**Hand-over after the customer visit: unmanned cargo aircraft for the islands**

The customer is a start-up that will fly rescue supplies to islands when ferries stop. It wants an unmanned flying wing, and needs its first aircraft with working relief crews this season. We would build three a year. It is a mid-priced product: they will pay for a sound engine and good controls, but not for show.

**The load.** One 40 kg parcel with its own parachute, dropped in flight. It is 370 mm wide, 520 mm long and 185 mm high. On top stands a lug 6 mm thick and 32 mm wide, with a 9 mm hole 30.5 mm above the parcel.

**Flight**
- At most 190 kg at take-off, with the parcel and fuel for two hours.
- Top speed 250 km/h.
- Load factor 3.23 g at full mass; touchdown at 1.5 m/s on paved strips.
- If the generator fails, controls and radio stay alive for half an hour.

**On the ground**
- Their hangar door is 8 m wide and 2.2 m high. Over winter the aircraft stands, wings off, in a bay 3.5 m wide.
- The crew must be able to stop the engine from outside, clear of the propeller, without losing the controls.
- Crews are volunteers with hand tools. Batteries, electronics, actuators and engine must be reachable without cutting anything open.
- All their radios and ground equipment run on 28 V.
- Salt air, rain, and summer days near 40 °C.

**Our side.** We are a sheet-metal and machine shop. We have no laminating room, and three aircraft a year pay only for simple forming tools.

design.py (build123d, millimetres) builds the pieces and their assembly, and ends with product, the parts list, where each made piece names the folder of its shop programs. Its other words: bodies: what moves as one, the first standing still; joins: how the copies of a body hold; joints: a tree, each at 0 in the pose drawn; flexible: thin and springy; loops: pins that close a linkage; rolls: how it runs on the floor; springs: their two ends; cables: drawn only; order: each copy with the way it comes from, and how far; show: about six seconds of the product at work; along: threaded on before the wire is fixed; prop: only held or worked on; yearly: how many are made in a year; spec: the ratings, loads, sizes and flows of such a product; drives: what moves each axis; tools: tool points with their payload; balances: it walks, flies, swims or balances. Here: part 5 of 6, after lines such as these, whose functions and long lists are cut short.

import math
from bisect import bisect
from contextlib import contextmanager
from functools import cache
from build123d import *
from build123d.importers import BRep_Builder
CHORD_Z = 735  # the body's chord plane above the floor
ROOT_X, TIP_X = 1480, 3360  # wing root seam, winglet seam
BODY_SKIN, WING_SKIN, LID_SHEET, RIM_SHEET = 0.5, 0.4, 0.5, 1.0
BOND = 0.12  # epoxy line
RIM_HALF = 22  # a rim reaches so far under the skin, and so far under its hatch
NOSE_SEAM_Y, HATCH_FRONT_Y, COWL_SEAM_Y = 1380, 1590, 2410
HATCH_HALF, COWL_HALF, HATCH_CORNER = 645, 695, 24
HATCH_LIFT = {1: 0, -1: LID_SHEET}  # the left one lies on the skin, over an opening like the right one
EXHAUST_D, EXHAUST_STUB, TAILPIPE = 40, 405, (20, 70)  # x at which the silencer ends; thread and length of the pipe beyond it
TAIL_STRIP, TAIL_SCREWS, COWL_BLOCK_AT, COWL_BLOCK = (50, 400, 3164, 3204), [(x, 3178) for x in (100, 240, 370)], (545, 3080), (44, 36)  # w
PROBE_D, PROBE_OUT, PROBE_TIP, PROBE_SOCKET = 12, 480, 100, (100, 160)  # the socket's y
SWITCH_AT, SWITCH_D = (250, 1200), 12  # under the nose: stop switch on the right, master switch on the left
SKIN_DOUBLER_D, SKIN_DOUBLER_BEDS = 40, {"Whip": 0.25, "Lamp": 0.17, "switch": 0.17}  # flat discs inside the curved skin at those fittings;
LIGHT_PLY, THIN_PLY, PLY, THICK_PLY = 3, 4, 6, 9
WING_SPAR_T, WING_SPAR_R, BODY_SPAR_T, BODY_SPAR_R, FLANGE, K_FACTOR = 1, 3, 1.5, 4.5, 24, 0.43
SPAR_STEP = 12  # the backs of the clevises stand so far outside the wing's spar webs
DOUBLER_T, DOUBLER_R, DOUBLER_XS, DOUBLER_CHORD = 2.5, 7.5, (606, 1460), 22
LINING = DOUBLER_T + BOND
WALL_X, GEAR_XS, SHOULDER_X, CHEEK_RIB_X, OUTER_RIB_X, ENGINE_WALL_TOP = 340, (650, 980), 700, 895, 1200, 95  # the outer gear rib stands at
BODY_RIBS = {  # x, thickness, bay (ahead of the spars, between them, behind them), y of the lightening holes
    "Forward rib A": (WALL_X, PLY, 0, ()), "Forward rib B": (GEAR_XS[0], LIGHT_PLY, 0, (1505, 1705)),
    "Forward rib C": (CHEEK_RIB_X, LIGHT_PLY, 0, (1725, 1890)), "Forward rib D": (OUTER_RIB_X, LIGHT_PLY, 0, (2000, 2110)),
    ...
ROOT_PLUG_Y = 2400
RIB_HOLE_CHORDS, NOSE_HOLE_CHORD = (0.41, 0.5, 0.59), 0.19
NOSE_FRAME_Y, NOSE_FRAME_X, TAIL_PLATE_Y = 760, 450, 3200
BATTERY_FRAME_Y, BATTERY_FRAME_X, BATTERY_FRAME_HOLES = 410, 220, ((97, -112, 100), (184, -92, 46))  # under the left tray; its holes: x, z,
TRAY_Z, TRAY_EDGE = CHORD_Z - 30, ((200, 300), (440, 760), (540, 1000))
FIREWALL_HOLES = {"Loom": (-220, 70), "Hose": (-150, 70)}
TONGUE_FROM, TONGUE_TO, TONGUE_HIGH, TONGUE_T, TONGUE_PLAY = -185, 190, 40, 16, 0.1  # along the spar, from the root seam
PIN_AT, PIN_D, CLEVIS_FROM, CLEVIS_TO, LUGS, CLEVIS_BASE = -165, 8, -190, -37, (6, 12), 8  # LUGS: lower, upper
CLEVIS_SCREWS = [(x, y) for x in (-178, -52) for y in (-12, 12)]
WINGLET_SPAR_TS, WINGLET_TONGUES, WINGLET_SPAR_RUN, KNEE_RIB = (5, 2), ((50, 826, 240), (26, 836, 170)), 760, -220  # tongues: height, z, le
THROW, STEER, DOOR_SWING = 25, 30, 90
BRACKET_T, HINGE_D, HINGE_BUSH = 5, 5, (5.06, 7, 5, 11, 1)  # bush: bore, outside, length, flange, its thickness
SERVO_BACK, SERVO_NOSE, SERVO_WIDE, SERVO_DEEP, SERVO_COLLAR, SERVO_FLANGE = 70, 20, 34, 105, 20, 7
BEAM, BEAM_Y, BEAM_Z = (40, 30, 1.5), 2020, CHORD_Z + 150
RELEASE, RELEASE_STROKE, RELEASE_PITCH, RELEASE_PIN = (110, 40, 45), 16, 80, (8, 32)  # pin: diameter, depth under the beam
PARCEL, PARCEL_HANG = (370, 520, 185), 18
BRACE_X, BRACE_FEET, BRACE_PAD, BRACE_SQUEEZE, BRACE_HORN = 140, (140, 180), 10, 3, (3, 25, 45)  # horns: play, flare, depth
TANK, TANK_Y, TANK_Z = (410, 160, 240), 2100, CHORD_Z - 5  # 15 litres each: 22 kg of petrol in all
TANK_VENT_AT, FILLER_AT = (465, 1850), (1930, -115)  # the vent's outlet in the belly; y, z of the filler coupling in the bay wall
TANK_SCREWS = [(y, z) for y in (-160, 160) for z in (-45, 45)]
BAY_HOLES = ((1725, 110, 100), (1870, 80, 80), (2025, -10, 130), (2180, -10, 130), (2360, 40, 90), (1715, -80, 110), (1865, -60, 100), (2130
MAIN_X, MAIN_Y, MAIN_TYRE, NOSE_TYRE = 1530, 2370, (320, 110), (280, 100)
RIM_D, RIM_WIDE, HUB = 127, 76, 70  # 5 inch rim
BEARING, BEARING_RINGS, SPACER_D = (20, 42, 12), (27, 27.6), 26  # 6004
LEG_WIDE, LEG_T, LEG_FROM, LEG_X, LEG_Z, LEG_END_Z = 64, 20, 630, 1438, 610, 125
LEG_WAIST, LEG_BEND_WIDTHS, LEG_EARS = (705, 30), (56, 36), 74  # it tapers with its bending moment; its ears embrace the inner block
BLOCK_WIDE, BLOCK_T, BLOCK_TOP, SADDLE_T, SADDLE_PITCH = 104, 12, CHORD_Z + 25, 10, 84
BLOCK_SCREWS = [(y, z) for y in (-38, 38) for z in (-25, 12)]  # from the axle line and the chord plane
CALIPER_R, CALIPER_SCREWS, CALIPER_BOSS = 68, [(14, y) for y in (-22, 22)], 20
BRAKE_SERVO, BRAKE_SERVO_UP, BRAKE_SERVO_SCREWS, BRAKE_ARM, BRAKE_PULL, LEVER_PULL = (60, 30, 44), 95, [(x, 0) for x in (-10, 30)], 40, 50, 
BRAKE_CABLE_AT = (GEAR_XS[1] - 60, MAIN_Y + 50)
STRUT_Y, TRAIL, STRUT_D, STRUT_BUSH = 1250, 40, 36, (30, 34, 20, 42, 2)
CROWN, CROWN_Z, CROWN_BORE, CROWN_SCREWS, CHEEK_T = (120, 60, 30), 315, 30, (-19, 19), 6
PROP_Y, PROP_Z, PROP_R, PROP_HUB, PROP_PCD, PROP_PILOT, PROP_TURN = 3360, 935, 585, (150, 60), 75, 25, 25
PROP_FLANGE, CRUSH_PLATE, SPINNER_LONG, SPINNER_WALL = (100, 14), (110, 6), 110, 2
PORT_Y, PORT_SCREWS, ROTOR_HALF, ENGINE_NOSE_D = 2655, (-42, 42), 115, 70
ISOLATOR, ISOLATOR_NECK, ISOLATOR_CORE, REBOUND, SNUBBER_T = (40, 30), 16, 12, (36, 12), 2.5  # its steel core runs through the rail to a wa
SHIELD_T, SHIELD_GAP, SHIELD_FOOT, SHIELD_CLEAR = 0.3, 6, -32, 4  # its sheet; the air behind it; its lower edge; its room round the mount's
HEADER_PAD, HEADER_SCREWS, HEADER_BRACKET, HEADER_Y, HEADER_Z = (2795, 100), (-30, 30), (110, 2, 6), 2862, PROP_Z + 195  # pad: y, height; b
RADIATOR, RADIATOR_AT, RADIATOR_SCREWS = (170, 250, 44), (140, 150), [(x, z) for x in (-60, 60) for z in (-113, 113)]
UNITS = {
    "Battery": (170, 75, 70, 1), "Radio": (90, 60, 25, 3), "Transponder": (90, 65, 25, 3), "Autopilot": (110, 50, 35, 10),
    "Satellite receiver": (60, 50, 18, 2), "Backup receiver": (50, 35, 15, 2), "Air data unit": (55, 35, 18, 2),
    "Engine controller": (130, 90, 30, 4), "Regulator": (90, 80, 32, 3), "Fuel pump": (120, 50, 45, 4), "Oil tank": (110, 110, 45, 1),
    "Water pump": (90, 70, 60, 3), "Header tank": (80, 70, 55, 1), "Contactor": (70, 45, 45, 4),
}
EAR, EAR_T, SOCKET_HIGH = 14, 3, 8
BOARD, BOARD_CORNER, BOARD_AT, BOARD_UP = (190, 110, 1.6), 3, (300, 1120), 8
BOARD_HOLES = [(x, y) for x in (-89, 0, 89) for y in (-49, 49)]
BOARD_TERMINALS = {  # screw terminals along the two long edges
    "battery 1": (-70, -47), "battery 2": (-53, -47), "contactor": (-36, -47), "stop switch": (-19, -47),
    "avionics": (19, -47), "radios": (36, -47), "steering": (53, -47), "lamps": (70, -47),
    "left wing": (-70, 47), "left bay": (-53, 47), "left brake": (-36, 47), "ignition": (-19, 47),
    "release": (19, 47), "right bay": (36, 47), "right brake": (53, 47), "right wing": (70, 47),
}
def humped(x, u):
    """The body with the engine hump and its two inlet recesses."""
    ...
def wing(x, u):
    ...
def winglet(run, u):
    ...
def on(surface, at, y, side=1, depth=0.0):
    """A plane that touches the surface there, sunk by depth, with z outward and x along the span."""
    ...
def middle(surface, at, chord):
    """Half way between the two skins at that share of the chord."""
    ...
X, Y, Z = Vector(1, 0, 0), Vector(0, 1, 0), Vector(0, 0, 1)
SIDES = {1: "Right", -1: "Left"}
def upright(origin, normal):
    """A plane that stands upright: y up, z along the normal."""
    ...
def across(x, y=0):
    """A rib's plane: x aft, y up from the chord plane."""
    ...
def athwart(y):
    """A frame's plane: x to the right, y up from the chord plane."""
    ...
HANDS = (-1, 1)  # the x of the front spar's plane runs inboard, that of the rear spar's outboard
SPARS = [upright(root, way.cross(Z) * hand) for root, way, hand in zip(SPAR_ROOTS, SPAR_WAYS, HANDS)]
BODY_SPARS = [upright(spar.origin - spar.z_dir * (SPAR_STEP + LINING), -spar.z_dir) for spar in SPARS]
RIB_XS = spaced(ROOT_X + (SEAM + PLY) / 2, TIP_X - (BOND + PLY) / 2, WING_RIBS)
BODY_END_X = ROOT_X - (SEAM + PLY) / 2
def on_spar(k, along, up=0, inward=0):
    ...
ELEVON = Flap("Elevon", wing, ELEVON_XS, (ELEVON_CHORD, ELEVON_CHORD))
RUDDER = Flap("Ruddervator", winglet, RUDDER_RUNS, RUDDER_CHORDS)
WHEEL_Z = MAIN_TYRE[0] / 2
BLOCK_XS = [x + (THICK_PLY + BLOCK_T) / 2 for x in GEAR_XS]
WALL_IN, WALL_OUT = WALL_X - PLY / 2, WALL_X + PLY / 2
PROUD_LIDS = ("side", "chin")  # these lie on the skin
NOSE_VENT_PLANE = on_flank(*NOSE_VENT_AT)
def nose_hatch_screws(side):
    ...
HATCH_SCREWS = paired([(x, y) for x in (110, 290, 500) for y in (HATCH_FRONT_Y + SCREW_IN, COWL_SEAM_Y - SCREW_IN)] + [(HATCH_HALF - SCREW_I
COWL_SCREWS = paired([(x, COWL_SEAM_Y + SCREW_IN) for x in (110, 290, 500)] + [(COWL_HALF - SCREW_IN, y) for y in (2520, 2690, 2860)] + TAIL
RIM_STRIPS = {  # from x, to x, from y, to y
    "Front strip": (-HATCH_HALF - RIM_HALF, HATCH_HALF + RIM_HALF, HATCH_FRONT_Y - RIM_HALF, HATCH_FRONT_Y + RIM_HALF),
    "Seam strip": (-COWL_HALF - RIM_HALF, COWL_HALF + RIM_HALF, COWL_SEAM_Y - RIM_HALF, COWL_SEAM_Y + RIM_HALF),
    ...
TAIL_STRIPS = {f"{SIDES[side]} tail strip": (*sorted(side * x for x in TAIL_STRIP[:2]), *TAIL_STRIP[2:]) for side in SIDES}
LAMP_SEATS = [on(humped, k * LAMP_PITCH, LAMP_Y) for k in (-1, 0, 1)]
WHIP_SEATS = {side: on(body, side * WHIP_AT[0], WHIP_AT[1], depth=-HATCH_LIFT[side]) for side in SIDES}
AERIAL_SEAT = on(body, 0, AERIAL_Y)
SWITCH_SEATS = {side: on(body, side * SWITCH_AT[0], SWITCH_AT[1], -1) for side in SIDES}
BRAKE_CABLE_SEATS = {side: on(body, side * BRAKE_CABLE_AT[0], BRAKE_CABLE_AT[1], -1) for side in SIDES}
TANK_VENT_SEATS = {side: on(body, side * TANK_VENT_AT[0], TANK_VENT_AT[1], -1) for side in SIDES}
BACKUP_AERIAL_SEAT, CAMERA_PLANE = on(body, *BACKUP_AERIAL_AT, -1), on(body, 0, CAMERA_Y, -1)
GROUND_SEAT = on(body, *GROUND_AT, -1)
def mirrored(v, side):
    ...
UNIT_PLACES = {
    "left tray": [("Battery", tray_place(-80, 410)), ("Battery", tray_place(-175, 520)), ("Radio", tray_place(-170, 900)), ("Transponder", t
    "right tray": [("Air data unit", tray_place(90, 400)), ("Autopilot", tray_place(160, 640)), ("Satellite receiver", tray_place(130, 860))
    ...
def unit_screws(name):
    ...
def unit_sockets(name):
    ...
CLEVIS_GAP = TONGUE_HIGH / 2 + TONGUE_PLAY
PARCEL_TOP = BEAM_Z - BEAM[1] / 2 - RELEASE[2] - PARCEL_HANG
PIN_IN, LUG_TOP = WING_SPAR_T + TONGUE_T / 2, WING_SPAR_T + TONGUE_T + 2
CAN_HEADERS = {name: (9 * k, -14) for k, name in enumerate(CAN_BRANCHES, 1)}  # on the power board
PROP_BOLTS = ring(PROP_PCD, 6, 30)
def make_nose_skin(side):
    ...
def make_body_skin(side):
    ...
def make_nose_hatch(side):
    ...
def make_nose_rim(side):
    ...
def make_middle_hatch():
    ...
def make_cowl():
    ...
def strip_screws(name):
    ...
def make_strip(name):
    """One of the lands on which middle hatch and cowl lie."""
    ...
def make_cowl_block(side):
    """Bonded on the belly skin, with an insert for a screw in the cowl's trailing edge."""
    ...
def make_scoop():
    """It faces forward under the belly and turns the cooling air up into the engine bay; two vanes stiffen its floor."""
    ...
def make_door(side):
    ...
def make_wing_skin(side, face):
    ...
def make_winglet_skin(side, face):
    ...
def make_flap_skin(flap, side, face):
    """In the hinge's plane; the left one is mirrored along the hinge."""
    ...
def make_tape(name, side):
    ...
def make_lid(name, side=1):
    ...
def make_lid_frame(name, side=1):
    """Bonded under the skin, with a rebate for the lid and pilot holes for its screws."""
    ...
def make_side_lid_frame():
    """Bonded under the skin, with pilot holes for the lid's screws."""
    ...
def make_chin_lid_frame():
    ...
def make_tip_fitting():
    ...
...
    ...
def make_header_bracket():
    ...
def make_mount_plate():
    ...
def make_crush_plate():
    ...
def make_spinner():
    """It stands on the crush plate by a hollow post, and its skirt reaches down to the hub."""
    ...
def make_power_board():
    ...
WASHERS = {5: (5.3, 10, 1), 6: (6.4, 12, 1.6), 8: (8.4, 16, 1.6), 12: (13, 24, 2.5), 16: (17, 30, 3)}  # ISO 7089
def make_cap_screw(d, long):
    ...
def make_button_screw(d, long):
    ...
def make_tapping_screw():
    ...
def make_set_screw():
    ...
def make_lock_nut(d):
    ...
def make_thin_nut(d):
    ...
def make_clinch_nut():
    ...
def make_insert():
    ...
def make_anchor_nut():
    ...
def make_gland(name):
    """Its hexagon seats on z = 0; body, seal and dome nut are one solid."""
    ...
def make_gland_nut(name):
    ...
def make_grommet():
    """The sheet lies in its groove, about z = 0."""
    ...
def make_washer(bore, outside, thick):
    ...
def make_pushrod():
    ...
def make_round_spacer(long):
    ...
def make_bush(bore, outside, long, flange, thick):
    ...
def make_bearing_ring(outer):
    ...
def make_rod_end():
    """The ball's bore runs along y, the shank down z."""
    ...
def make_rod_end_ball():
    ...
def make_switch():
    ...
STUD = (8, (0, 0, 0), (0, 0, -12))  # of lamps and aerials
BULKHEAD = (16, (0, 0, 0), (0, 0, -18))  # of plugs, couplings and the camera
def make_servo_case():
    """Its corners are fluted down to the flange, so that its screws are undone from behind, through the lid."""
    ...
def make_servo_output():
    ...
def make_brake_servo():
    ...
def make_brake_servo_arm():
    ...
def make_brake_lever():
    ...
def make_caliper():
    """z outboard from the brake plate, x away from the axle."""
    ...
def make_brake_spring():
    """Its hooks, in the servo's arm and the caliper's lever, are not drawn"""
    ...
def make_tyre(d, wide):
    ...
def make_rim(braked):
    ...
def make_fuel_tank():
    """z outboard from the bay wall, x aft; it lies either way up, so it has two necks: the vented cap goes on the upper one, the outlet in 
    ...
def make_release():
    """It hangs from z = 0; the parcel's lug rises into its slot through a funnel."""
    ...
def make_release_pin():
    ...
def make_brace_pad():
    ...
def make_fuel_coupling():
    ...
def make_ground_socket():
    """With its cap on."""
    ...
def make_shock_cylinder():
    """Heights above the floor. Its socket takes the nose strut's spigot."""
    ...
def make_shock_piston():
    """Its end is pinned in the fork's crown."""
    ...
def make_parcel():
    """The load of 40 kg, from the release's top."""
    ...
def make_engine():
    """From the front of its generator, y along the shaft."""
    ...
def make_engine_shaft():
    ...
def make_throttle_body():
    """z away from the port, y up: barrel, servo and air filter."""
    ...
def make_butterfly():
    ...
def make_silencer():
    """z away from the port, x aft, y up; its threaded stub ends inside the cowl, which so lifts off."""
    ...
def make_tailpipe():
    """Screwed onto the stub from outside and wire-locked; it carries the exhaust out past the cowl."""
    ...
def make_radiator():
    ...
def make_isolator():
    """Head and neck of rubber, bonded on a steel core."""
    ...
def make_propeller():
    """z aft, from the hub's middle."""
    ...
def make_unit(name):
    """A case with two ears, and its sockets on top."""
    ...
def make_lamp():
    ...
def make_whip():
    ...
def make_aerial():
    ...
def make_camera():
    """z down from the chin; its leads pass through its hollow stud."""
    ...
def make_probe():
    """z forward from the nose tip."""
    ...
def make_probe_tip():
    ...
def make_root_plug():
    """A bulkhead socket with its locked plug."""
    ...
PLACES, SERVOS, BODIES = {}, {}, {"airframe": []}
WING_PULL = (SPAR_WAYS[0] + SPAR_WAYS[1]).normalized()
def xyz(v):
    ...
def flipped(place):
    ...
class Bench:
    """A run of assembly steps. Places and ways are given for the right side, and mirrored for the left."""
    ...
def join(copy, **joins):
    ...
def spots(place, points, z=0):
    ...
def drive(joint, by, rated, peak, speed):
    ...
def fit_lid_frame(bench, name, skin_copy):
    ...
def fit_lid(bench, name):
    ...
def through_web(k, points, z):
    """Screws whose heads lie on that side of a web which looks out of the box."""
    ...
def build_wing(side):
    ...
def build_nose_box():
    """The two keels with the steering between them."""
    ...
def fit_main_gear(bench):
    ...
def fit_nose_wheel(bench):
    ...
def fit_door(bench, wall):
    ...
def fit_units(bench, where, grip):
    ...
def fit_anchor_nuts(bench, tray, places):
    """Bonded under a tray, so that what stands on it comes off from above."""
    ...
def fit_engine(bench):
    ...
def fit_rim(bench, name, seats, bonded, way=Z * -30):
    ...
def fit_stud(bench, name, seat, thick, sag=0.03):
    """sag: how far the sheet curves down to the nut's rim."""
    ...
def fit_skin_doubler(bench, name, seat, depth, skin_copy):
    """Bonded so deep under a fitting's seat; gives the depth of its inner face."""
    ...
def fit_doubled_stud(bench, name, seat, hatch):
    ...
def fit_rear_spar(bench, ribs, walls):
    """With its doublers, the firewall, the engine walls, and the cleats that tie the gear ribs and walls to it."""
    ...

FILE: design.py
def build_airframe():
    bench = Bench()
    halves = [bench.on(side) for side in SIDES]
    spars, ribs, walls, nose = [bench.put("Front spar")], {}, [], []
    doublers = [[half.lay("Front doubler", BODY_SPARS[0].offset(-BOND - DOUBLER_T / 2), SPARS[0].z_dir * 40, glue=spars[0]) for half in halves]]
    for half in halves:
        walls.append(half.lay("Bay wall", across(WALL_X), Y * 30))
        coupling = upright((WALL_IN, FILLER_AT[0], CHORD_Z + FILLER_AT[1]), -X).location
        half.axial("Fuel coupling", [coupling], 20)
        half.axial("Thin nut M16", [flipped(coupling * Pos(0, 0, -PLY))], 14)
    for bay, way in ((1, Y * 30), (0, Y * -30), (2, Y * 30)):
        if bay == 0:
            spar, lining, aft = fit_rear_spar(bench, ribs, walls)
            spars.append(spar)
            doublers.append(lining)
        for name, (x, _, its_bay, _) in BODY_RIBS.items():
            if its_bay == bay:
                ribs[name] = [half.lay(name, across(x), way) for half in halves]
    for half in halves:
        for k in (0, 1):
            hand = HANDS[k] * half.side
            half.on(1).put(f"{SIDES[hand]}-hand clevis", upright_on(SPARS[k], half.side), mirrored(SPARS[k].z_dir, half.side) * 10, glue=doublers[k][half.side < 0])
            half.screws("Button screw M6x12", through_web(k, CLEVIS_SCREWS, -SPAR_STEP - LINING - BODY_SPAR_T))
        for x, name in zip(BLOCK_XS, ("Inner gear rib", "Outer gear rib")):
            gear_block = across(x, MAIN_Y)
            half.lay("Gear block", gear_block, X * 10, glue=ribs[name][half.side < 0])
            half.bolts("Cap screw M6x30", spots(flipped(gear_block.location), [(y, -z) for y, z in BLOCK_SCREWS], BLOCK_T / 2 + THICK_PLY), BLOCK_T + THICK_PLY, 6, True)
        plug = Plane(across(OUTER_RIB_X + PLY / 2).from_local_coords(rib_hole(OUTER_RIB_X, ROOT_PLUG_Y)[:2]), Y, X).location
        half.axial("Root plug", [plug], 20)
        half.axial("Thin nut M16", [flipped(plug * Pos(0, 0, -PLY))], 14)
    ribs["ends"] = [half.lay("Body end rib", across(BODY_END_X), X * 20) for half in halves]
    seam = bench.put("Seam frame", athwart(NOSE_SEAM_Y), Y * -30, glue=ribs["Forward rib A"] + ribs["Forward rib B"])
    box, keels, probe_socket = build_nose_box()
    bench.mount("nose box", box, Y * -30)
    for half, keel in zip(halves, keels):
        bearers = [join(keel, glue=seam), half.lay("Nose frame", athwart(NOSE_FRAME_Y), X * 20, glue=keel)]
        if half.side < 0:
            bearers.append(half.lay("Battery frame", athwart(BATTERY_FRAME_Y), X * 20, glue=keel))
        nose += bearers
        tray = bench.put(half.named("tray"), Pos(0, 0, TRAY_Z - THIN_PLY / 2), X * 120 * half.side, glue=[*bearers, seam])
        for name, place in UNIT_PLACES[half.named("tray").lower()]:
            fit_anchor_nuts(bench, tray, spots(place, unit_screws(name)))
            bench.put(name, place, Z * 10)
            bench.screws("Cap screw M4x16", spots(place, unit_screws(name), EAR_T))
    board = Pos(*BOARD_AT, TRAY_Z)
    fit_anchor_nuts(bench, "Right tray-1", spots(board, BOARD_HOLES))
    bench.axial("Board spacer", spots(board, BOARD_HOLES), 5)
    bench.axial("Power board", [board * Pos(0, 0, BOARD_UP)], 30)
    bench.screws("Cap screw M4x20", spots(board, BOARD_HOLES, BOARD_UP + BOARD[2]))
    beam = bench.put("Release beam", Pos(0, BEAM_Y, BEAM_Z), X * 700, glue=walls)
    fit_units(bench, "bay wall", PLY)
    for half in halves:
        brace = half.lay("Sway brace", across(BRACE_X, BEAM_Y), Z * -40, glue=beam)
        for way in (-1, 1):
            half.put("Brace pad", Pos(BRACE_X, BEAM_Y + way * sum(BRACE_FEET) / 2, PARCEL_TOP + BRACE_PAD - BRACE_SQUEEZE), Z * -10, glue=brace)
    arch = bench.put("Hump frame", athwart(COWL_SEAM_Y), Z * 200, glue=walls)
    aft.append(bench.put("Tail plate", athwart(TAIL_PLATE_Y), Y * 30, glue=list(aft)))
    for name in TAIL_STRIPS:
        fit_rim(bench, name, strip_screws(name), aft[-1], Z * 30)

    inner = [copy for copies in ribs.values() for copy in copies]
    outer = [copy for name, copies in ribs.items() if name == "ends" or BODY_RIBS[name][0] > COWL_HALF + RIM_HALF for copy in copies]
    belly, chin, back, bow = (bench.aside() for _ in range(4))
    belly_skin = belly.put("Lower body skin", glue=[*spars, *inner, *walls, *aft, seam])
    for side in SIDES:
        fit_lid_frame(belly.on(side), "root", belly_skin)
        belly.axial("Belly grommet", [seats[side].offset(-BODY_SKIN / 2).location for seats in (BRAKE_CABLE_SEATS, TANK_VENT_SEATS)], 10)
        cowl_block = belly.put(f"{SIDES[side]} cowl block", way=Z * 20, glue=belly_skin)
        belly.on(side).axial("Insert M4", [on(humped, *COWL_BLOCK_AT, depth=LID_SHEET + 0.1).location], 10, press=cowl_block)
    belly.put("Scoop", way=Z * -20, glue=belly_skin)
    chin_skin = chin.put("Lower nose skin", glue=[*nose, seam])
    fit_lid_frame(chin, "chin", chin_skin)
    fit_stud(chin, "Backup aerial", BACKUP_AERIAL_SEAT, BODY_SKIN, 0.06)
    for side, name in ((1, "Stop switch"), (-1, "Master switch")):
        depth = fit_skin_doubler(chin, "Switch doubler", SWITCH_SEATS[side], BODY_SKIN + SKIN_DOUBLER_BEDS["switch"], chin_skin)
        chin.axial(name, [flipped(SWITCH_SEATS[side].offset(-depth).location)], 32)
        chin.axial("Thin nut M12", [SWITCH_SEATS[side].offset(0.03).location], 32)
    depth = fit_skin_doubler(chin, "Socket doubler", GROUND_SEAT, BODY_SKIN + SKIN_DOUBLER_BEDS["switch"], chin_skin)
    chin.axial("Ground socket", [GROUND_SEAT.offset(0.03).location], 20)
    chin.axial("Thin nut M16", [flipped(GROUND_SEAT.offset(-depth).location)], 18)
    back_skin = back.put("Upper body skin", glue=[*spars, *outer, seam, belly_skin])
    for name in RIM_STRIPS:
        fit_rim(back, name, strip_screws(name), [back_skin, arch] if name == "Seam strip" else back_skin)
    bow_skin = bow.put("Upper nose skin", glue=[*keels, seam, chin_skin])
    for side in SIDES:
        fit_rim(bow, f"{SIDES[side]} nose rim", nose_hatch_screws(side), bow_skin)
    fit_lid_frame(bow, "side", bow_skin)
    bow.put("Nose vent", way=NOSE_VENT_PLANE.z_dir * -10, glue=bow_skin)
    fit_stud(bow, "Aerial", AERIAL_SEAT, BODY_SKIN, 0.06)
    bench.mount("belly", belly, Z * -300)
    bench.mount("chin", chin, Z * -300)
    for half in halves:
        bench.put(half.named("body tape"), way=Z * 60, glue=[belly_skin, chin_skin, back_skin, bow_skin])
    bench.mount("back", back, Z * 400)
    bench.mount("bow", bow, Z * 400)

    for half in halves:
        fit_main_gear(half)
        tank = upright((WALL_OUT, TANK_Y, TANK_Z), X).location
        half.put("Fuel tank", tank, Z * 300)
        half.washered("Button screw M6x16", spots(flipped(tank), TANK_SCREWS, PLY), 6)
    fit_nose_wheel(bench)
    hook = Pos(0, BEAM_Y, BEAM_Z - BEAM[1] / 2)
    drive("release", bench.unit(Z * -400, ("Release", hook), ("Release pin", hook, "release")), 300, 500, 30)
    bench.axial("Cap screw M6x12", spots(hook, [(k * RELEASE_PITCH / 2, 0) for k in (-1, 1)], BEAM[2]), BEAM[1] + 12)
    bench.step([bench.copy("Parcel", hook, "parcel")], Z * -400, aside={"Release pin-1": [RELEASE_STROKE, 0, 0]})
    bench.joint("release", hook * Location((0, 0, -RELEASE_PIN[1]), (0, 90, 0)), [0, RELEASE_STROKE], kind="slide")
    drop = math.floor(PARCEL_TOP - PARCEL[2])
    # The parcel falls freely once the pin is drawn
    bench.joint("parcel", flipped(hook), [0, drop], kind="slide", comes_out=True, holds_by=["Release pin-1", "Parcel-1"], after={"right door": DOOR_SWING, "left door": DOOR_SWING, "release": RELEASE_STROKE})
    for half, wall in zip(halves, walls):
        fit_door(half, wall)
    flange, exhaust = fit_engine(bench)

    for half in halves:
        half.mount(half.named("wing"), build_wing(half.side), WING_PULL * (45 - TONGUE_FROM))
        half.axial("Cap screw M8x60", [Plane(on_spar(k, PIN_AT, -CLEVIS_GAP - LUGS[0], PIN_IN), X, -Z).location for k in (0, 1)], 150)
        fit_lid(half, "root")
        hatch = bench.aside()
        fit_doubled_stud(hatch, "Whip", WHIP_SEATS[half.side], hatch.put(half.named("nose hatch")))
        bench.mount(half.named("nose hatch"), hatch, Z * 30)
        bench.screws("Button screw M4x6", [seat.offset(HATCH_LIFT[half.side]).location for seat in nose_hatch_screws(half.side)])
    for name in PROUD_LIDS:
        fit_lid(bench, name)
    bench.axial("Camera", [CAMERA_PLANE.offset(0.03).location], 20)
    join(bench.unit(Y * -200, ("Probe", athwart(0)), ("Probe tip", athwart(0)))[0], glue=probe_socket)
    hatch = bench.aside()
    hatch_skin = hatch.put("Middle hatch")
    hatch.put("Lamp hood", way=Z * 10, glue=hatch_skin)
    for seat in LAMP_SEATS:
        fit_doubled_stud(hatch, "Lamp", seat, hatch_skin)
    bench.mount("middle hatch", hatch, Z * 60)
    bench.put("Cowl", way=Z * 500)
    bench.screws("Button screw M4x6", [seat.location for seat in HATCH_SCREWS + COWL_SCREWS])
    bench.axial("Tailpipe", [exhaust], sum(TAILPIPE))
    prop, crush = bench.on(body="propeller"), flange * Pos(0, 0, PROP_HUB[1] + CRUSH_PLATE[1])
    prop.axial("Propeller", [flange * Pos(0, 0, PROP_HUB[1] / 2)], 30)
    prop.axial("Crush plate", [crush * Pos(0, 0, -CRUSH_PLATE[1] / 2)], 10)
    prop.screws("Cap screw M8x80", spots(crush, PROP_BOLTS))
    prop.axial("Spinner", [crush], 30)
    prop.axial("Washer M6", [crush * Pos(0, 0, 8)], SPINNER_LONG)
    prop.axial("Cap screw M6x16", [crush * Pos(0, 0, 8 + WASHERS[6][2])], SPINNER_LONG + 20)
    return bench.steps, drop


ORDER, DROP = build_airframe()


def copies(name, part):
    return [place * part for place in PLACES[name]]


# ---- Cables and hoses
CABLES = []


def cable(d, *corners, finish="black rubber", bend=0):
    """Straight runs between corners, which are rounded."""
    ways = [b - a for a, b in zip(corners, corners[1:])]
    points = [(corners[0], ways[0])]
    for corner, before, after in zip(corners[1:], ways, ways[1:]):
        back = min(bend or 5 * d, 0.48 * before.length, 0.48 * after.length)
        points += [(corner - before.normalized() * back, before), (corner + after.normalized() * back, after)]
    CABLES.append({"d": d, "finish": finish, "through": [["airframe", xyz(p), xyz(way.normalized())] for p, way in points + [(corners[-1], ways[-1])]]})


def way_of(*points, side=1):
    """Points by x, y and the height over the chord plane."""
    return [Vector(side * x, y, CHORD_Z + z) for x, y, z in points]


def lead(place, x=0, y=0, z=0, out=40):
    """Where a lead leaves its unit, and its first corner."""
    return [(place * Pos(x, y, z + k)).position for k in (0, out)]

def socket(name, k=0, copy=0, out=40):
    return lead(PLACES[name][copy], unit_sockets(name)[k], 0, UNITS[name][2] + SOCKET_HIGH, out)


def stud(name, copy=0):
    return lead(PLACES[name][copy], z=STUD[2][2], out=-40)


def lamp_lead(copy):
    """It turns aft, clear of the front spar's cap."""
    start = stud("Lamp", copy)[0]
    return [start, start + Vector(0, 10, -14), start + Vector(0, 45, -35)]


def servo_socket(name, out=30):
    return lead(SERVOS[name], -SERVO_BACK / 2, 0, -SERVO_DEEP - SOCKET_HIGH, -out)


def terminal(name, rise=60):
    x, y = BOARD_TERMINALS[name]
    mouth, out = Vector(BOARD_AT[0] + x, BOARD_AT[1] + y, TRAY_Z + BOARD_UP + BOARD[2] + 5), Y * math.copysign(1, y)
    return [mouth + out * 5, mouth + out * 50, mouth + out * 60 + Z * rise]


def aft(name, x, z):
    """From the board through the seam frame."""
    return [*terminal(name), *way_of((x, NOSE_SEAM_Y - 90, z), (x, NOSE_SEAM_Y + 60, z))]


def over_wall(side, y, z=0):
    """From outside an engine wall to inside it."""
    return way_of((WALL_X + 75, y, ENGINE_WALL_TOP + 14 + z), (WALL_X - 40, y, ENGINE_WALL_TOP + 14 + z), side=side)


def to_engine_bay(x, z):
    """Along the left of the cargo bay and through the firewall, so far off the middle of its hole."""
    hole = FIREWALL_HOLES["Loom"]
    return way_of((-200 + x, 1560, 70 + z), (-215 + x, 1700, 75 + z), (-260 + x, 1850, 100 + z), (hole[0] + x, 2380, hole[1] + z), (hole[0] + x, 2512, hole[1] + z))


def to_gear_bay(side, z):
    return way_of((270, 1510, z), (420, 1510, z), (490, 1690, z), (520, 1790, z), (617, 1878, z), (700, 2000, z), side=side)


def wire_nose():
    red, grey = "#b02018 rubber", "#70757a rubber"
    for k in (0, 1):
        pole = lead(PLACES["Master switch"][0], 16 * k - 8, z=29)
        cable(7, *socket("Battery", 0, k), *way_of((-75 - 15 * k, 760, 60), (-75 - 15 * k, 1200, 30), (-125 - 15 * k, 1290, 10), (-125 - 15 * k, 1290, -90)), *pole[::-1], finish=red)
        cable(7, *pole, *way_of((-310 + 15 * k, 1295, -90), (-310 + 15 * k, 1295, 60), (-110, 1000 + 20 * k, 100), (110, 1000 + 20 * k, 100)), *terminal(f"battery {k + 1}")[::-1], finish=red)
        cable(7, *pole, *way_of((-335 + 10 * k, 1280, -90), (-335 + 10 * k, 1280, 70)), *socket("Contactor", k)[::-1], finish=red)
    cable(8, *socket("Contactor", 2, out=50), *socket("Regulator", 0, out=60)[::-1], finish=red)
    cable(4, *socket("Contactor", 3, out=90), *way_of((-110, 1050, 130), (110, 1050, 130)), *terminal("contactor", 90)[::-1], finish=red)
    cable(5, *lead(PLACES["Stop switch"][0], z=29), *way_of((300, 1300, -90), (300, 1300, 40), (285, 1130, 75)), *terminal("stop switch", 80)[::-1], finish=red)
    cable(7, *lead(PLACES["Ground socket"][0], z=BULKHEAD[2][2], out=-40), *lead(PLACES["Master switch"][0], -8, z=29)[::-1], finish=red)
    cable(5, *socket("Autopilot", 3), *terminal("avionics")[::-1])
    cable(5, *socket("Radio", 0, out=70), *way_of((-90, 810, 70), (110, 810, 70)), *terminal("radios", 75)[::-1])
    cable(4, *socket("Radio", 0), *socket("Transponder", 0)[::-1])
    cable(6, *servo_socket("steering"), *way_of((0, 940, -150), (0, 830, 120), (120, 830, 130)), *terminal("steering", 90)[::-1])
    cable(4, *socket("Autopilot", 0), *socket("Air data unit", 1, out=60)[::-1], finish=grey)
    cable(4, *socket("Autopilot", 1, out=55), *socket("Satellite receiver", 0, out=70)[::-1], finish=grey)
    cable(4, *socket("Autopilot", 2), *socket("Backup receiver", out=60)[::-1], finish=grey)
    for k, (name, z) in enumerate((("Radio", 90), ("Transponder", 105), ("Regulator", 120)), 5):  # commands and telemetry, squawk and height, start and charge
        cable(4, *socket("Autopilot", k, out=z - 20), *way_of((90, 770, z), (-110, 770, z)), *socket(name, 2, out=z - 10)[::-1], finish=grey)
    cable(5, *socket("Autopilot", 9, out=60), *way_of((90, 550, 80), (0, 550, 80)), *lead(PLACES["Camera"][0], z=BULKHEAD[2][2], out=-60)[::-1], finish=grey)
    cable(4, *stud("Backup aerial"), *way_of((450, 1300, -60), (450, 1295, 50), (420, 1000, 50)), *socket("Backup receiver", 1, out=50)[::-1], finish=grey)
    cable(4, *stud("Aerial"), *way_of((0, 520, 150), (110, 530, 140)), *socket("Satellite receiver", 1, out=110)[::-1], finish=grey)
    cable(4, *stud("Whip", 1), *socket("Radio", 1)[::-1], finish=grey)
    cable(4, *stud("Whip", 0), *way_of((100, 790, 150), (-110, 790, 150)), *socket("Transponder", 1, out=90)[::-1], finish=grey)
    cable(6, *way_of((0, PROBE_SOCKET[1] + 10, 0), (0, 280, 0), (0, 330, 65), (80, 345, 70)), *socket("Air data unit", 0, out=55)[::-1], finish="clear")  # pitot and static hose
    cable(5, *terminal("lamps", 100), *way_of((200, 1290, 140), (170, 1440, 130), (0, 1560, 85), (0, 1720, 85)), *lamp_lead(1)[::-1])
    for k in (0, 2):
        cable(4, *lamp_lead(1), *lamp_lead(k)[::-1])
    for name, (x, y) in CAN_HEADERS.items():  # the pair that leaves each cable's jacket
        header, fork = Vector(BOARD_AT[0] + x, BOARD_AT[1] + y - 1, TRAY_Z + BOARD_UP + BOARD[2] + 7), terminal(name)[0]
        cable(3, header, header + Z * 35, fork + Z * 37, fork, finish=grey)
    cable(5, *aft("release", 185, 60), *way_of((30, 1560, 60), (30, 1690, 70), (30, 1760, 112), (30, BEAM_Y - RELEASE[1] / 2, 112)))


def wire_side(side):
    name, lane = SIDES[side].lower(), 180 + 35 * side
    plug = PLACES["Root plug"][side < 0]
    cable(8, *aft(f"{name} wing", lane + 10 * side, 40), *to_gear_bay(side, 20), *way_of((850, 2135, 10), (1030, 2150, 10), side=side), *lead(plug, z=-18, out=-60)[::-1])
    cable(6, *aft(f"{name} bay", lane - 10 * side, 50), *way_of((245, 1570, 0), (245, 1660, 0), side=side), *servo_socket(f"{name} door", 22)[::-1])
    sender = way_of((lane, NOSE_SEAM_Y - 90, 65), (lane, NOSE_SEAM_Y + 60, 65)) + to_gear_bay(side, 40)[:4] + way_of((520, TANK_Y - TANK[0] / 2, 40), side=side)
    cable(4, *socket("Autopilot", 8, out=90), *way_of((lane, 1000, 110)), *sender, finish="#70757a rubber")
    beside, servo = [MAIN_Y + wide / 2 + 7 for wide in LEG_BEND_WIDTHS], Vector(LEG_X - 12, MAIN_Y + CALIPER_R, WHEEL_Z + BRAKE_SERVO_UP + BRAKE_SERVO[1] / 2)
    down = [Vector(*BRAKE_CABLE_AT, z) for z in (CHORD_Z, LEG_Z)] + [Vector(GEAR_XS[1] + 50, MAIN_Y + 72, LEG_Z), Vector(GEAR_XS[1] + 150, beside[0] + 2, LEG_Z)]
    leg = [Vector(x, y, z) for (x, z), y in zip(leg_path()[1:3], beside)]
    cable(5, *aft(f"{name} brake", lane, 30), *to_gear_bay(side, 0), *(mirrored(p, side) for p in [*down, *leg, servo]), bend=100)

    def along(surface, chord, *stations):
        return [mirrored(middle(surface, at, chord), side) for at in stations]

    cable(6, *lead(plug, z=64), *along(wing, RIB_HOLE_CHORDS[1], ROOT_X - 60, RIB_XS[1] + 15), *servo_socket(f"{name} elevon")[::-1])
    cable(6, *lead(plug, z=64), *along(wing, RIB_HOLE_CHORDS[0], ROOT_X - 60, TIP_X + 25), *along(winglet, 0.42, 100, 170), mirrored(RUDDER.plane.from_local_coords((-170, 0, KNEE_RIB - 25)), side), *servo_socket(f"{name} ruddervator", 45)[::-1])


def wire_engine():
    red, hose, port = "#b02018 rubber", "#20407a rubber", PORT_Y
    level = PROP_Z - CHORD_Z
    cable(8, *socket("Regulator", 1), *way_of((-180, 1290, 110), (-180, 1440, 100)), *to_engine_bay(-3.3, -2.8), *way_of((-215, 2520, 140), (-170, 2550, level), (-75, 2550, level)), finish=red)
    cable(6, *aft("ignition", 175, 80), *to_engine_bay(4, -3), *over_wall(-1, 2560)[::-1], *socket("Engine controller", 0)[::-1])
    cable(4, *socket("Autopilot", 4, out=75), *way_of((150, 1290, 150), (150, 1440, 130)), *to_engine_bay(-3, 4), *over_wall(-1, 2590)[::-1], *socket("Engine controller", 1)[::-1], finish="#70757a rubber")
    for x in (-25, 25):
        cable(6, *socket("Engine controller", 2), *over_wall(-1, 2615 + x / 5), *way_of((-130, 2590 + x / 5, 260), (-80, 2620 + x / 5, 375), (x, port, 385), (x, port, level + 150)))
    cable(5, *socket("Engine controller", 3), *over_wall(-1, 2710), *way_of((-150, 2720, level + 40), (-150, port + 14, level + 40)))
    cable(5, *socket("Engine controller", 3, out=50), *over_wall(-1, 2575, 12), *to_engine_bay(3, 4)[:2:-1], *way_of((-235, 2170, -20)), *socket("Fuel pump", 3)[::-1])
    cable(5, *socket("Engine controller", 3, out=60), *over_wall(-1, 2735), *way_of((-230, 2980, 80)), *socket("Water pump", 2, out=90)[::-1])
    (wall_y, wall_z, _), (hose_x, hose_z), sump_x = BAY_HOLES[-1], FIREWALL_HOLES["Hose"], WALL_OUT + TANK[2] / 2
    for side in SIDES:
        sump = way_of((sump_x, TANK_Y, TANK_Z - CHORD_Z - TANK[1] / 2 - 14), (sump_x, TANK_Y + 20, -118), (WALL_X + 50, wall_y, wall_z), (WALL_X - 80, wall_y, wall_z), side=side)
        round_bay = way_of((250, 2250, 20), (250, 2400, 20), (-250, 2400, 20), (-250, 2250, 20)) if side > 0 else []
        cable(8, *sump, *round_bay, *socket("Fuel pump", side < 0, out=55)[::-1])
        neck, vent = TANK_Z - CHORD_Z + TANK[1] / 2 + 14, TANK_VENT_SEATS[side].location
        cable(5, *way_of((sump_x, TANK_Y, neck), (sump_x, TANK_Y, neck + 20), (sump_x, TANK_VENT_AT[1], neck + 20), side=side), *lead(vent, z=10, out=-50)[::-1], finish="clear")
        foot = TANK_Z - CHORD_Z - TANK[1] / 2 - 8
        filler = way_of((sump_x - 50, *FILLER_AT), (sump_x, TANK_Y - 90, foot), (sump_x, TANK_Y - 22, foot), side=side)
        cable(8, lead(PLACES["Fuel coupling"][side < 0], z=BULKHEAD[2][2])[0], *filler)
    cable(8, *socket("Fuel pump", 2), *way_of((-225, 2130, -30), (-215, 2320, 45), (hose_x, 2390, hose_z), (hose_x, 2512, hose_z), (-150, 2515, 150), (-150, 2570, level + 5), (-150, port - 24, level)))
    cable(5, *socket("Oil tank"), *over_wall(-1, 2780), *way_of((-280, 2757, 68), (0, 2757, 68), (0, 2757, level - 95)), finish="clear")
    (x, z), front = RADIATOR_AT, TAIL_PLATE_Y - THIN_PLY / 2 - RADIATOR[2]
    top, half = HEADER_Z - CHORD_Z + 20, UNITS["Header tank"][1] / 2
    cable(20, *way_of((0, port + 55, level + 150), (0, port + 55, top), (0, HEADER_Y - half, top)), finish=hose)
    cable(20, *way_of((0, HEADER_Y + half, top), (0, HEADER_Y + half + 60, top), (-x, front - 110, z + 110), (-x, front, z + 110)), finish=hose)
    cable(20, *way_of((-x, front, z - 110), (-x, front - 65, z - 110), (x, front - 65, z - 110), (x, front, z - 110)), finish=hose)
    cable(20, *way_of((x, front, z + 110), (x, front - 110, z + 110), (170, 3030, 140)), *socket("Water pump", 1, out=100)[::-1], finish=hose)
    cable(20, *socket("Water pump", 0, out=90), *way_of((140, 2920, 80), (110, 2835, 95), (67, 2830, level - 67)), finish=hose)


wire_nose()
wire_side(1)
wire_side(-1)
wire_engine()


if __name__ == "__main__":
    assembly = Compound(children=[
        *copies("Upper nose skin", make_nose_skin(1)),  # Upper nose skin
        *copies("Upper body skin", make_body_skin(1)),  # Upper body skin
        *copies("Lower nose skin", make_nose_skin(-1)),  # Lower nose skin
        *copies("Lower body skin", make_body_skin(-1)),  # Lower body skin
        *copies("Middle hatch", make_middle_hatch()),  # Middle hatch
        *copies("Cowl", make_cowl()),  # Cowl
        *copies("Front strip", make_strip("Front strip")),  # Front strip
        *copies("Seam strip", make_strip("Seam strip")),  # Seam strip
        *copies("Right hatch strip", make_strip("Right hatch strip")),  # Right hatch strip
        *copies("Left hatch strip", make_strip("Left hatch strip")),  # Left hatch strip
        *copies("Right cowl strip", make_strip("Right cowl strip")),  # Right cowl strip
        *copies("Left cowl strip", make_strip("Left cowl strip")),  # Left cowl strip
        *copies("Right tail strip", make_strip("Right tail strip")),  # Right tail strip
        *copies("Left tail strip", make_strip("Left tail strip")),  # Left tail strip
        *copies("Right cowl block", make_cowl_block(1)),  # Right cowl block
        *copies("Left cowl block", make_cowl_block(-1)),  # Left cowl block
        *copies("Right body tape", make_tape("body", 1)),  # Right body tape
        *copies("Right wing tape", make_tape("wing", 1)),  # Right wing tape
        *copies("Right winglet tape", make_tape("winglet", 1)),  # Right winglet tape
        *copies("Left body tape", make_tape("body", -1)),  # Left body tape
        *copies("Left wing tape", make_tape("wing", -1)),  # Left wing tape
        *copies("Left winglet tape", make_tape("winglet", -1)),  # Left winglet tape
        *copies("Right nose hatch", make_nose_hatch(1)),  # Right nose hatch
        *copies("Right nose rim", make_nose_rim(1)),  # Right nose rim
        *copies("Right door", make_door(1)),  # Right door
        *copies("Right wing upper skin", make_wing_skin(1, 1)),  # Right wing upper skin
        *copies("Right winglet inner skin", make_winglet_skin(1, 1)),  # Right winglet inner skin
        *copies("Right elevon upper skin", make_flap_skin(ELEVON, 1, 1)),  # Right elevon upper skin
        *copies("Right ruddervator inner skin", make_flap_skin(RUDDER, 1, 1)),  # Right ruddervator inner skin
        *copies("Right wing lower skin", make_wing_skin(1, -1)),  # Right wing lower skin
        *copies("Right winglet outer skin", make_winglet_skin(1, -1)),  # Right winglet outer skin
        *copies("Right elevon lower skin", make_flap_skin(ELEVON, 1, -1)),  # Right elevon lower skin
        *copies("Right ruddervator outer skin", make_flap_skin(RUDDER, 1, -1)),  # Right ruddervator outer skin
        *copies("Right root lid", make_lid("root", 1)),  # Right root lid
        *copies("Right root lid frame", make_lid_frame("root", 1)),  # Right root lid frame
        *copies("Right wing lid", make_lid("wing", 1)),  # Right wing lid
        *copies("Right wing lid frame", make_lid_frame("wing", 1)),  # Right wing lid frame
        *copies("Right winglet lid", make_lid("winglet", 1)),  # Right winglet lid
        *copies("Right winglet lid frame", make_lid_frame("winglet", 1)),  # Right winglet lid frame
        *copies("Left nose hatch", make_nose_hatch(-1)),  # Left nose hatch
        *copies("Left nose rim", make_nose_rim(-1)),  # Left nose rim
        *copies("Left door", make_door(-1)),  # Left door
        *copies("Left wing upper skin", make_wing_skin(-1, 1)),  # Left wing upper skin
        *copies("Left winglet inner skin", make_winglet_skin(-1, 1)),  # Left winglet inner skin
        *copies("Left elevon upper skin", make_flap_skin(ELEVON, -1, 1)),  # Left elevon upper skin
        *copies("Left ruddervator inner skin", make_flap_skin(RUDDER, -1, 1)),  # Left ruddervator inner skin
        *copies("Left wing lower skin", make_wing_skin(-1, -1)),  # Left wing lower skin
        *copies("Left winglet outer skin", make_winglet_skin(-1, -1)),  # Left winglet outer skin
        *copies("Left elevon lower skin", make_flap_skin(ELEVON, -1, -1)),  # Left elevon lower skin
        *copies("Left ruddervator outer skin", make_flap_skin(RUDDER, -1, -1)),  # Left ruddervator outer skin
        *copies("Left root lid", make_lid("root", -1)),  # Left root lid
        *copies("Left root lid frame", make_lid_frame("root", -1)),  # Left root lid frame
        *copies("Left wing lid", make_lid("wing", -1)),  # Left wing lid
        *copies("Left wing lid frame", make_lid_frame("wing", -1)),  # Left wing lid frame
        *copies("Left winglet lid", make_lid("winglet", -1)),  # Left winglet lid
        *copies("Left winglet lid frame", make_lid_frame("winglet", -1)),  # Left winglet lid frame
        *copies("Side lid", make_lid("side")),  # Side lid
        *copies("Side lid frame", make_side_lid_frame()),  # Side lid frame
        *copies("Chin lid", make_lid("chin")),  # Chin lid
        *copies("Chin lid frame", make_chin_lid_frame()),  # Chin lid frame
        *copies("Scoop", make_scoop()),  # Scoop
        *copies("Tip fitting", make_tip_fitting()),  # Tip fitting
        *copies("Nose vent", make_nose_vent()),  # Nose vent
        *copies("Lamp hood", make_lamp_hood()),  # Lamp hood
        *copies("Spinner", make_spinner()),  # Spinner
        *copies("Probe socket", make_probe_socket()),  # Probe socket
        *copies("Front spar", make_body_spar(0)),  # Front spar
        *copies("Right front wing spar", make_wing_spar(0, 1)),  # Right front wing spar
        *copies("Left front wing spar", make_wing_spar(0, -1)),  # Left front wing spar
        *copies("Winglet front spar", make_winglet_spar(0)),  # Winglet front spar
        *copies("Rear spar", make_body_spar(1)),  # Rear spar
        *copies("Right rear wing spar", make_wing_spar(1, 1)),  # Right rear wing spar
        *copies("Left rear wing spar", make_wing_spar(1, -1)),  # Left rear wing spar
        *copies("Winglet rear spar", make_winglet_spar(1)),  # Winglet rear spar
        *copies("Front doubler", make_front_doubler()),  # Front doubler
        *copies("Right rear doubler", make_rear_doubler(1)),  # Right rear doubler
        *copies("Left rear doubler", make_rear_doubler(-1)),  # Left rear doubler
        *copies("Spar cap", make_wing_cap()),  # Spar cap
        *copies("Wing stringer A", make_wing_stringer(0)),  # Wing stringer A
        *copies("Wing stringer B", make_wing_stringer(1)),  # Wing stringer B
        *copies("Forward rib A", make_body_rib("Forward rib A")),  # Forward rib A
        *copies("Forward rib B", make_body_rib("Forward rib B")),  # Forward rib B
        *copies("Forward rib C", make_body_rib("Forward rib C")),  # Forward rib C
        *copies("Forward rib D", make_body_rib("Forward rib D")),  # Forward rib D
        *copies("Inner gear rib", make_body_rib("Inner gear rib")),  # Inner gear rib
        *copies("Outer gear rib", make_body_rib("Outer gear rib")),  # Outer gear rib
        *copies("Plug rib", make_body_rib("Plug rib")),  # Plug rib
        *copies("Tail rib A", make_body_rib("Tail rib A")),  # Tail rib A
        *copies("Tail rib B", make_body_rib("Tail rib B")),  # Tail rib B
        *copies("Tail rib C", make_body_rib("Tail rib C")),  # Tail rib C
        *copies("Bay wall", make_bay_wall()),  # Bay wall
        *copies("Body end rib", make_body_end_rib()),  # Body end rib
        *copies("Seam frame", make_seam_frame()),  # Seam frame
        *copies("Keel", make_keel()),  # Keel
        *copies("Nose frame", make_nose_frame()),  # Nose frame
        *copies("Battery frame", make_battery_frame()),  # Battery frame
        *copies("Right tray", make_tray(1)),  # Right tray
        *copies("Left tray", make_tray(-1)),  # Left tray
        *copies("Right engine wall", make_engine_wall(1)),  # Right engine wall
        *copies("Left engine wall", make_engine_wall(-1)),  # Left engine wall
        *copies("Root rib", make_wing_end_rib(0)),  # Root rib
        *copies("Tip rib", make_wing_end_rib(-1)),  # Tip rib
        *copies("Winglet root rib", make_winglet_root_rib()),  # Winglet root rib
        *copies("Tail plate", make_tail_plate()),  # Tail plate
        *copies("Notch plate", make_notch_plate()),  # Notch plate
        *copies("Hump frame", make_hump_frame()),  # Hump frame
        *copies("Camera seat", make_camera_seat()),  # Camera seat
        *copies("Stud doubler", make_skin_doubler(STUD[0])),  # Stud doubler
        *copies("Switch doubler", make_skin_doubler(SWITCH_D)),  # Switch doubler
        *copies("Socket doubler", make_skin_doubler(BULKHEAD[0])),  # Socket doubler
        *copies("Nose rib 2", make_nose_rib(1)),  # Nose rib 2
        *copies("Box rib 2", make_box_rib(1)),  # Box rib 2
        *copies("Nose rib 3", make_nose_rib(2)),  # Nose rib 3
        *copies("Box rib 3", make_box_rib(2)),  # Box rib 3
        *copies("Nose rib 4", make_nose_rib(3)),  # Nose rib 4
        *copies("Box rib 4", make_box_rib(3)),  # Box rib 4
        *copies("Nose rib 5", make_nose_rib(4)),  # Nose rib 5
        *copies("Box rib 5", make_box_rib(4)),  # Box rib 5
        *copies("Nose rib 6", make_nose_rib(5)),  # Nose rib 6
        *copies("Box rib 6", make_box_rib(5)),  # Box rib 6
        *copies("Nose rib 7", make_nose_rib(6)),  # Nose rib 7
        *copies("Box rib 7", make_box_rib(6)),  # Box rib 7
        *copies("Nose rib 8", make_nose_rib(7)),  # Nose rib 8
        *copies("Box rib 8", make_box_rib(7)),  # Box rib 8
        *copies("Winglet rib A", make_winglet_rib(0)),  # Winglet rib A
        *copies("Elevon rib A", make_flap_rib(ELEVON, 0)),  # Elevon rib A
        *copies("Elevon bracket A", make_hinge_bracket(ELEVON, 0)),  # Elevon bracket A
        *copies("Ruddervator rib A", make_flap_rib(RUDDER, 0)),  # Ruddervator rib A
        *copies("Ruddervator bracket A", make_hinge_bracket(RUDDER, 0)),  # Ruddervator bracket A
        *copies("Stringer A", make_stringer(0)),  # Stringer A
        *copies("Door bracket A", make_door_bracket(0)),  # Door bracket A
        *copies("Gooseneck A", make_gooseneck(0)),  # Gooseneck A
        *copies("Winglet rib B", make_winglet_rib(1)),  # Winglet rib B
        *copies("Elevon rib B", make_flap_rib(ELEVON, 1)),  # Elevon rib B
        *copies("Elevon bracket B", make_hinge_bracket(ELEVON, 1)),  # Elevon bracket B
        *copies("Ruddervator rib B", make_flap_rib(RUDDER, 1)),  # Ruddervator rib B
        *copies("Ruddervator bracket B", make_hinge_bracket(RUDDER, 1)),  # Ruddervator bracket B
        *copies("Stringer B", make_stringer(1)),  # Stringer B
        *copies("Door bracket B", make_door_bracket(1)),  # Door bracket B
        *copies("Gooseneck B", make_gooseneck(1)),  # Gooseneck B
        *copies("Winglet rib C", make_winglet_rib(2)),  # Winglet rib C
        *copies("Elevon rib C", make_flap_rib(ELEVON, 2)),  # Elevon rib C
        *copies("Elevon bracket C", make_hinge_bracket(ELEVON, 2)),  # Elevon bracket C
        *copies("Ruddervator rib C", make_flap_rib(RUDDER, 2)),  # Ruddervator rib C
        *copies("Ruddervator bracket C", make_hinge_bracket(RUDDER, 2)),  # Ruddervator bracket C
        *copies("Elevon servo plate", make_servo_plate(ELEVON)),  # Elevon servo plate
        *copies("Elevon horn", make_horn(ELEVON)),  # Elevon horn
        *copies("Elevon hinge rod", make_hinge_rod(ELEVON)),  # Elevon hinge rod
        *copies("Elevon web", make_flap_web(ELEVON)),  # Elevon web
        *copies("Elevon former 1", make_flap_former(ELEVON, 0)),  # Elevon former 1
        *copies("Elevon former 2", make_flap_former(ELEVON, 1)),  # Elevon former 2
        *copies("Elevon former 3", make_flap_former(ELEVON, 2)),  # Elevon former 3
        *copies("Elevon former 4", make_flap_former(ELEVON, 3)),  # Elevon former 4
        *copies("Elevon former 5", make_flap_former(ELEVON, 4)),  # Elevon former 5
        *copies("Elevon former 6", make_flap_former(ELEVON, 5)),  # Elevon former 6
        *copies("Elevon former 7", make_flap_former(ELEVON, 6)),  # Elevon former 7
        *copies("Elevon former 8", make_flap_former(ELEVON, 7)),  # Elevon former 8
        *copies("Elevon former 9", make_flap_former(ELEVON, 8)),  # Elevon former 9
        *copies("Elevon former 10", make_flap_former(ELEVON, 9)),  # Elevon former 10
        *copies("Elevon former 11", make_flap_former(ELEVON, 10)),  # Elevon former 11
        *copies("Ruddervator servo plate", make_servo_plate(RUDDER)),  # Ruddervator servo plate
        *copies("Ruddervator horn", make_horn(RUDDER)),  # Ruddervator horn
        *copies("Ruddervator hinge rod", make_hinge_rod(RUDDER)),  # Ruddervator hinge rod
        *copies("Ruddervator web", make_flap_web(RUDDER)),  # Ruddervator web
        *copies("Ruddervator former 1", make_flap_former(RUDDER, 0)),  # Ruddervator former 1
        *copies("Ruddervator former 2", make_flap_former(RUDDER, 1)),  # Ruddervator former 2
        *copies("Ruddervator former 3", make_flap_former(RUDDER, 2)),  # Ruddervator former 3
        *copies("Ruddervator former 4", make_flap_former(RUDDER, 3)),  # Ruddervator former 4
        *copies("Ruddervator former 5", make_flap_former(RUDDER, 4)),  # Ruddervator former 5
        *copies("Sway brace", make_sway_brace()),  # Sway brace
        *copies("Trim weight", make_trim_weight()),  # Trim weight
        *copies("Cleat", make_cleat()),  # Cleat
        *copies("Heat shield", make_heat_shield()),  # Heat shield
        *copies("Header bracket", make_header_bracket()),  # Header bracket
        *copies("Keel spacer", make_keel_spacer()),  # Keel spacer
        *copies("Firewall", make_firewall()),  # Firewall
        *copies("Firewall strip A", make_firewall_strip(0)),  # Firewall strip A
        *copies("Firewall strip B", make_firewall_strip(1)),  # Firewall strip B
        *copies("Firewall post A", make_firewall_post(0)),  # Firewall post A
        *copies("Firewall post B", make_firewall_post(1)),  # Firewall post B
        *copies("Servo arm", make_servo_arm()),  # Servo arm
        *copies("Steering horn", make_steering_horn()),  # Steering horn
        *copies("Steering plate", make_steering_plate()),  # Steering plate
        *copies("Saddle", make_saddle()),  # Saddle
        *copies("Brake plate", make_brake_plate()),  # Brake plate
        *copies("Brake disc", make_brake_disc()),  # Brake disc
        *copies("Fork cheek", make_fork_cheek()),  # Fork cheek
        *copies("Crush plate", make_crush_plate()),  # Crush plate
        *copies("Mount plate", make_mount_plate()),  # Mount plate
        *copies("Right-hand clevis", make_clevis(1)),  # Right-hand clevis
        *copies("Left-hand clevis", make_clevis(-1)),  # Left-hand clevis
        *copies("Tongue", make_tongue()),  # Tongue
        *copies("Gear block", make_gear_block()),  # Gear block
        *copies("Main leg", make_leg()),  # Main leg
        *copies("Main axle", make_main_axle()),  # Main axle
        *copies("Nose strut", make_strut()),  # Nose strut
        *copies("Nose axle", make_nose_axle()),  # Nose axle
        *copies("Bearing plate", make_bearing_plate()),  # Bearing plate
        *copies("Fork crown", make_crown()),  # Fork crown
        *copies("Brake spring", make_brake_spring()),  # Brake spring
        *copies("Power board", make_power_board()),  # Power board
        *copies("Bearing spacer", make_spacer(HUB - 2 * BEARING[2])),  # Bearing spacer
        *copies("Fork spacer", make_spacer((CROWN[0] - HUB) / 2)),  # Fork spacer
        *copies("Release beam", make_beam()),  # Release beam
        *copies("Door tube", make_door_tube()),  # Door tube
        *copies("Cross tube", make_cross_tube()),  # Cross tube
        *copies("Mount rail", make_mount_rail()),  # Mount rail
        *copies("Servo case", make_servo_case()),  # Servo case
        *copies("Servo output", make_servo_output()),  # Servo output
        *copies("Rod end", make_rod_end()),  # Rod end
        *copies("Rod end ball", make_rod_end_ball()),  # Rod end ball
        *copies("Pushrod", make_pushrod()),  # Pushrod
        *copies("Hinge bush", make_bush(*HINGE_BUSH)),  # Hinge bush
        *copies("Strut bush", make_bush(*STRUT_BUSH)),  # Strut bush
        *copies("Door pin", make_door_pin()),  # Door pin
        *copies("Main wheel rim", make_rim(True)),  # Main wheel rim
        *copies("Nose wheel rim", make_rim(False)),  # Nose wheel rim
        *copies("Main tyre", make_tyre(*MAIN_TYRE)),  # Main tyre
        *copies("Nose tyre", make_tyre(*NOSE_TYRE)),  # Nose tyre
        *copies("Bearing outer ring", make_bearing_ring(True)),  # Bearing outer ring
        *copies("Bearing inner ring", make_bearing_ring(False)),  # Bearing inner ring
        *copies("Brake servo", make_brake_servo()),  # Brake servo
        *copies("Brake servo arm", make_brake_servo_arm()),  # Brake servo arm
        *copies("Caliper", make_caliper()),  # Caliper
        *copies("Brake lever", make_brake_lever()),  # Brake lever
        *copies("Engine", make_engine()),  # Engine
        *copies("Engine shaft", make_engine_shaft()),  # Engine shaft
        *copies("Throttle body", make_throttle_body()),  # Throttle body
        *copies("Butterfly", make_butterfly()),  # Butterfly
        *copies("Silencer", make_silencer()),  # Silencer
        *copies("Tailpipe", make_tailpipe()),  # Tailpipe
        *copies("Radiator", make_radiator()),  # Radiator
        *copies("Isolator", make_isolator()),  # Isolator
        *copies("Rebound rubber", make_washer(ISOLATOR_CORE, *REBOUND)),  # Rebound rubber
        *copies("Snubbing washer", make_washer(WASHERS[8][0], REBOUND[0], SNUBBER_T)),  # Snubbing washer
        *copies("Propeller", make_propeller()),  # Propeller
        *copies("Fuel tank", make_fuel_tank()),  # Fuel tank
        *copies("Fuel coupling", make_fuel_coupling()),  # Fuel coupling
        *copies("Ground socket", make_ground_socket()),  # Ground socket
        *copies("Shock cylinder", make_shock_cylinder()),  # Shock cylinder
        *copies("Shock piston", make_shock_piston()),  # Shock piston
        *copies("Brace pad", make_brace_pad()),  # Brace pad
        *copies("Release", make_release()),  # Release
        *copies("Release pin", make_release_pin()),  # Release pin
        *copies("Parcel", make_parcel()),  # Parcel
        *copies("Lamp", make_lamp()),  # Lamp
        *copies("Whip", make_whip()),  # Whip
        *copies("Aerial", make_aerial()),  # Aerial
        *copies("Backup aerial", make_aerial()),  # Backup aerial
        *copies("Camera", make_camera()),  # Camera
        *copies("Probe", make_probe()),  # Probe
        *copies("Probe tip", make_probe_tip()),  # Probe tip
        *copies("Root plug", make_root_plug()),  # Root plug
        *copies("Stop switch", make_switch()),  # Stop switch
        *copies("Master switch", make_switch()),  # Master switch
        *copies("Anchor nut M4", make_anchor_nut()),  # Anchor nut M4
        *copies("Loom gland", make_gland("Loom")),  # Loom gland
        *copies("Hose gland", make_gland("Hose")),  # Hose gland
        *copies("Loom gland nut", make_gland_nut("Loom")),  # Loom gland nut
        *copies("Hose gland nut", make_gland_nut("Hose")),  # Hose gland nut
        *copies("Belly grommet", make_grommet()),  # Belly grommet
        *copies("Board spacer", make_round_spacer(BOARD_UP)),  # Board spacer
        *copies("Shield spacer", make_round_spacer(SHIELD_GAP)),  # Shield spacer
        *copies("Clinch nut M4", make_clinch_nut()),  # Clinch nut M4
        *copies("Insert M4", make_insert()),  # Insert M4
        *copies("Set screw M3x8", make_set_screw()),  # Set screw M3x8
        *copies("Tapping screw 2.9x9.5", make_tapping_screw()),  # Tapping screw 2.9x9.5
        *copies("Battery", make_unit("Battery")),  # Battery
        *copies("Radio", make_unit("Radio")),  # Radio
        *copies("Transponder", make_unit("Transponder")),  # Transponder
        *copies("Autopilot", make_unit("Autopilot")),  # Autopilot
        *copies("Satellite receiver", make_unit("Satellite receiver")),  # Satellite receiver

        *copies("Backup receiver", make_unit("Backup receiver")),  # Backup receiver
        *copies("Air data unit", make_unit("Air data unit")),  # Air data unit
        *copies("Engine controller", make_unit("Engine controller")),  # Engine controller
        *copies("Regulator", make_unit("Regulator")),  # Regulator
        *copies("Contactor", make_unit("Contactor")),  # Contactor
        *copies("Fuel pump", make_unit("Fuel pump")),  # Fuel pump
        *copies("Oil tank", make_unit("Oil tank")),  # Oil tank
        *copies("Water pump", make_unit("Water pump")),  # Water pump
        *copies("Header tank", make_unit("Header tank")),  # Header tank
        *copies("Button screw M4x6", make_button_screw(4, 6)),  # Button screw M4x6
        *copies("Button screw M4x12", make_button_screw(4, 12)),  # Button screw M4x12
        *copies("Button screw M5x12", make_button_screw(5, 12)),  # Button screw M5x12
        *copies("Button screw M6x12", make_button_screw(6, 12)),  # Button screw M6x12
        *copies("Button screw M6x16", make_button_screw(6, 16)),  # Button screw M6x16
        *copies("Button screw M8x20", make_button_screw(8, 20)),  # Button screw M8x20
        *copies("Cap screw M3x12", make_cap_screw(3, 12)),  # Cap screw M3x12
        *copies("Cap screw M4x12", make_cap_screw(4, 12)),  # Cap screw M4x12
        *copies("Cap screw M4x16", make_cap_screw(4, 16)),  # Cap screw M4x16
        *copies("Cap screw M4x20", make_cap_screw(4, 20)),  # Cap screw M4x20
        *copies("Cap screw M5x14", make_cap_screw(5, 14)),  # Cap screw M5x14
        *copies("Cap screw M5x16", make_cap_screw(5, 16)),  # Cap screw M5x16
        *copies("Cap screw M5x20", make_cap_screw(5, 20)),  # Cap screw M5x20
        *copies("Cap screw M6x12", make_cap_screw(6, 12)),  # Cap screw M6x12
        *copies("Cap screw M6x16", make_cap_screw(6, 16)),  # Cap screw M6x16
        *copies("Cap screw M6x20", make_cap_screw(6, 20)),  # Cap screw M6x20
        *copies("Cap screw M6x30", make_cap_screw(6, 30)),  # Cap screw M6x30
        *copies("Cap screw M6x35", make_cap_screw(6, 35)),  # Cap screw M6x35
        *copies("Cap screw M6x50", make_cap_screw(6, 50)),  # Cap screw M6x50
        *copies("Cap screw M6x70", make_cap_screw(6, 70)),  # Cap screw M6x70
        *copies("Cap screw M8x16", make_cap_screw(8, 16)),  # Cap screw M8x16
        *copies("Cap screw M8x20", make_cap_screw(8, 20)),  # Cap screw M8x20
        *copies("Cap screw M8x25", make_cap_screw(8, 25)),  # Cap screw M8x25
        *copies("Cap screw M8x60", make_cap_screw(8, 60)),  # Cap screw M8x60
        *copies("Cap screw M8x80", make_cap_screw(8, 80)),  # Cap screw M8x80
        *copies("Lock nut M4", make_lock_nut(4)),  # Lock nut M4
        *copies("Lock nut M5", make_lock_nut(5)),  # Lock nut M5
        *copies("Lock nut M6", make_lock_nut(6)),  # Lock nut M6
        *copies("Lock nut M12", make_lock_nut(12)),  # Lock nut M12
        *copies("Lock nut M16", make_lock_nut(16)),  # Lock nut M16
        *copies("Thin nut M5", make_thin_nut(5)),  # Thin nut M5
        *copies("Thin nut M8", make_thin_nut(8)),  # Thin nut M8
        *copies("Thin nut M12", make_thin_nut(12)),  # Thin nut M12
        *copies("Thin nut M16", make_thin_nut(16)),  # Thin nut M16
        *copies("Washer M5", make_washer(*WASHERS[5])),  # Washer M5
        *copies("Washer M6", make_washer(*WASHERS[6])),  # Washer M6
        *copies("Washer M12", make_washer(*WASHERS[12])),  # Washer M12
        *copies("Washer M16", make_washer(*WASHERS[16])),  # Washer M16
    ])


def made(material, finish, *names):
    return {name: {"folder": name.lower().replace(" ", "_").replace("-", "_"), "material": material, "finish": finish} for name in names}


def both(*names):
    return [f"{side} {name}" for side in SIDES.values() for name in names]


def lettered(name, letters="ABC"):
    return [f"{name} {letter}" for letter in letters]
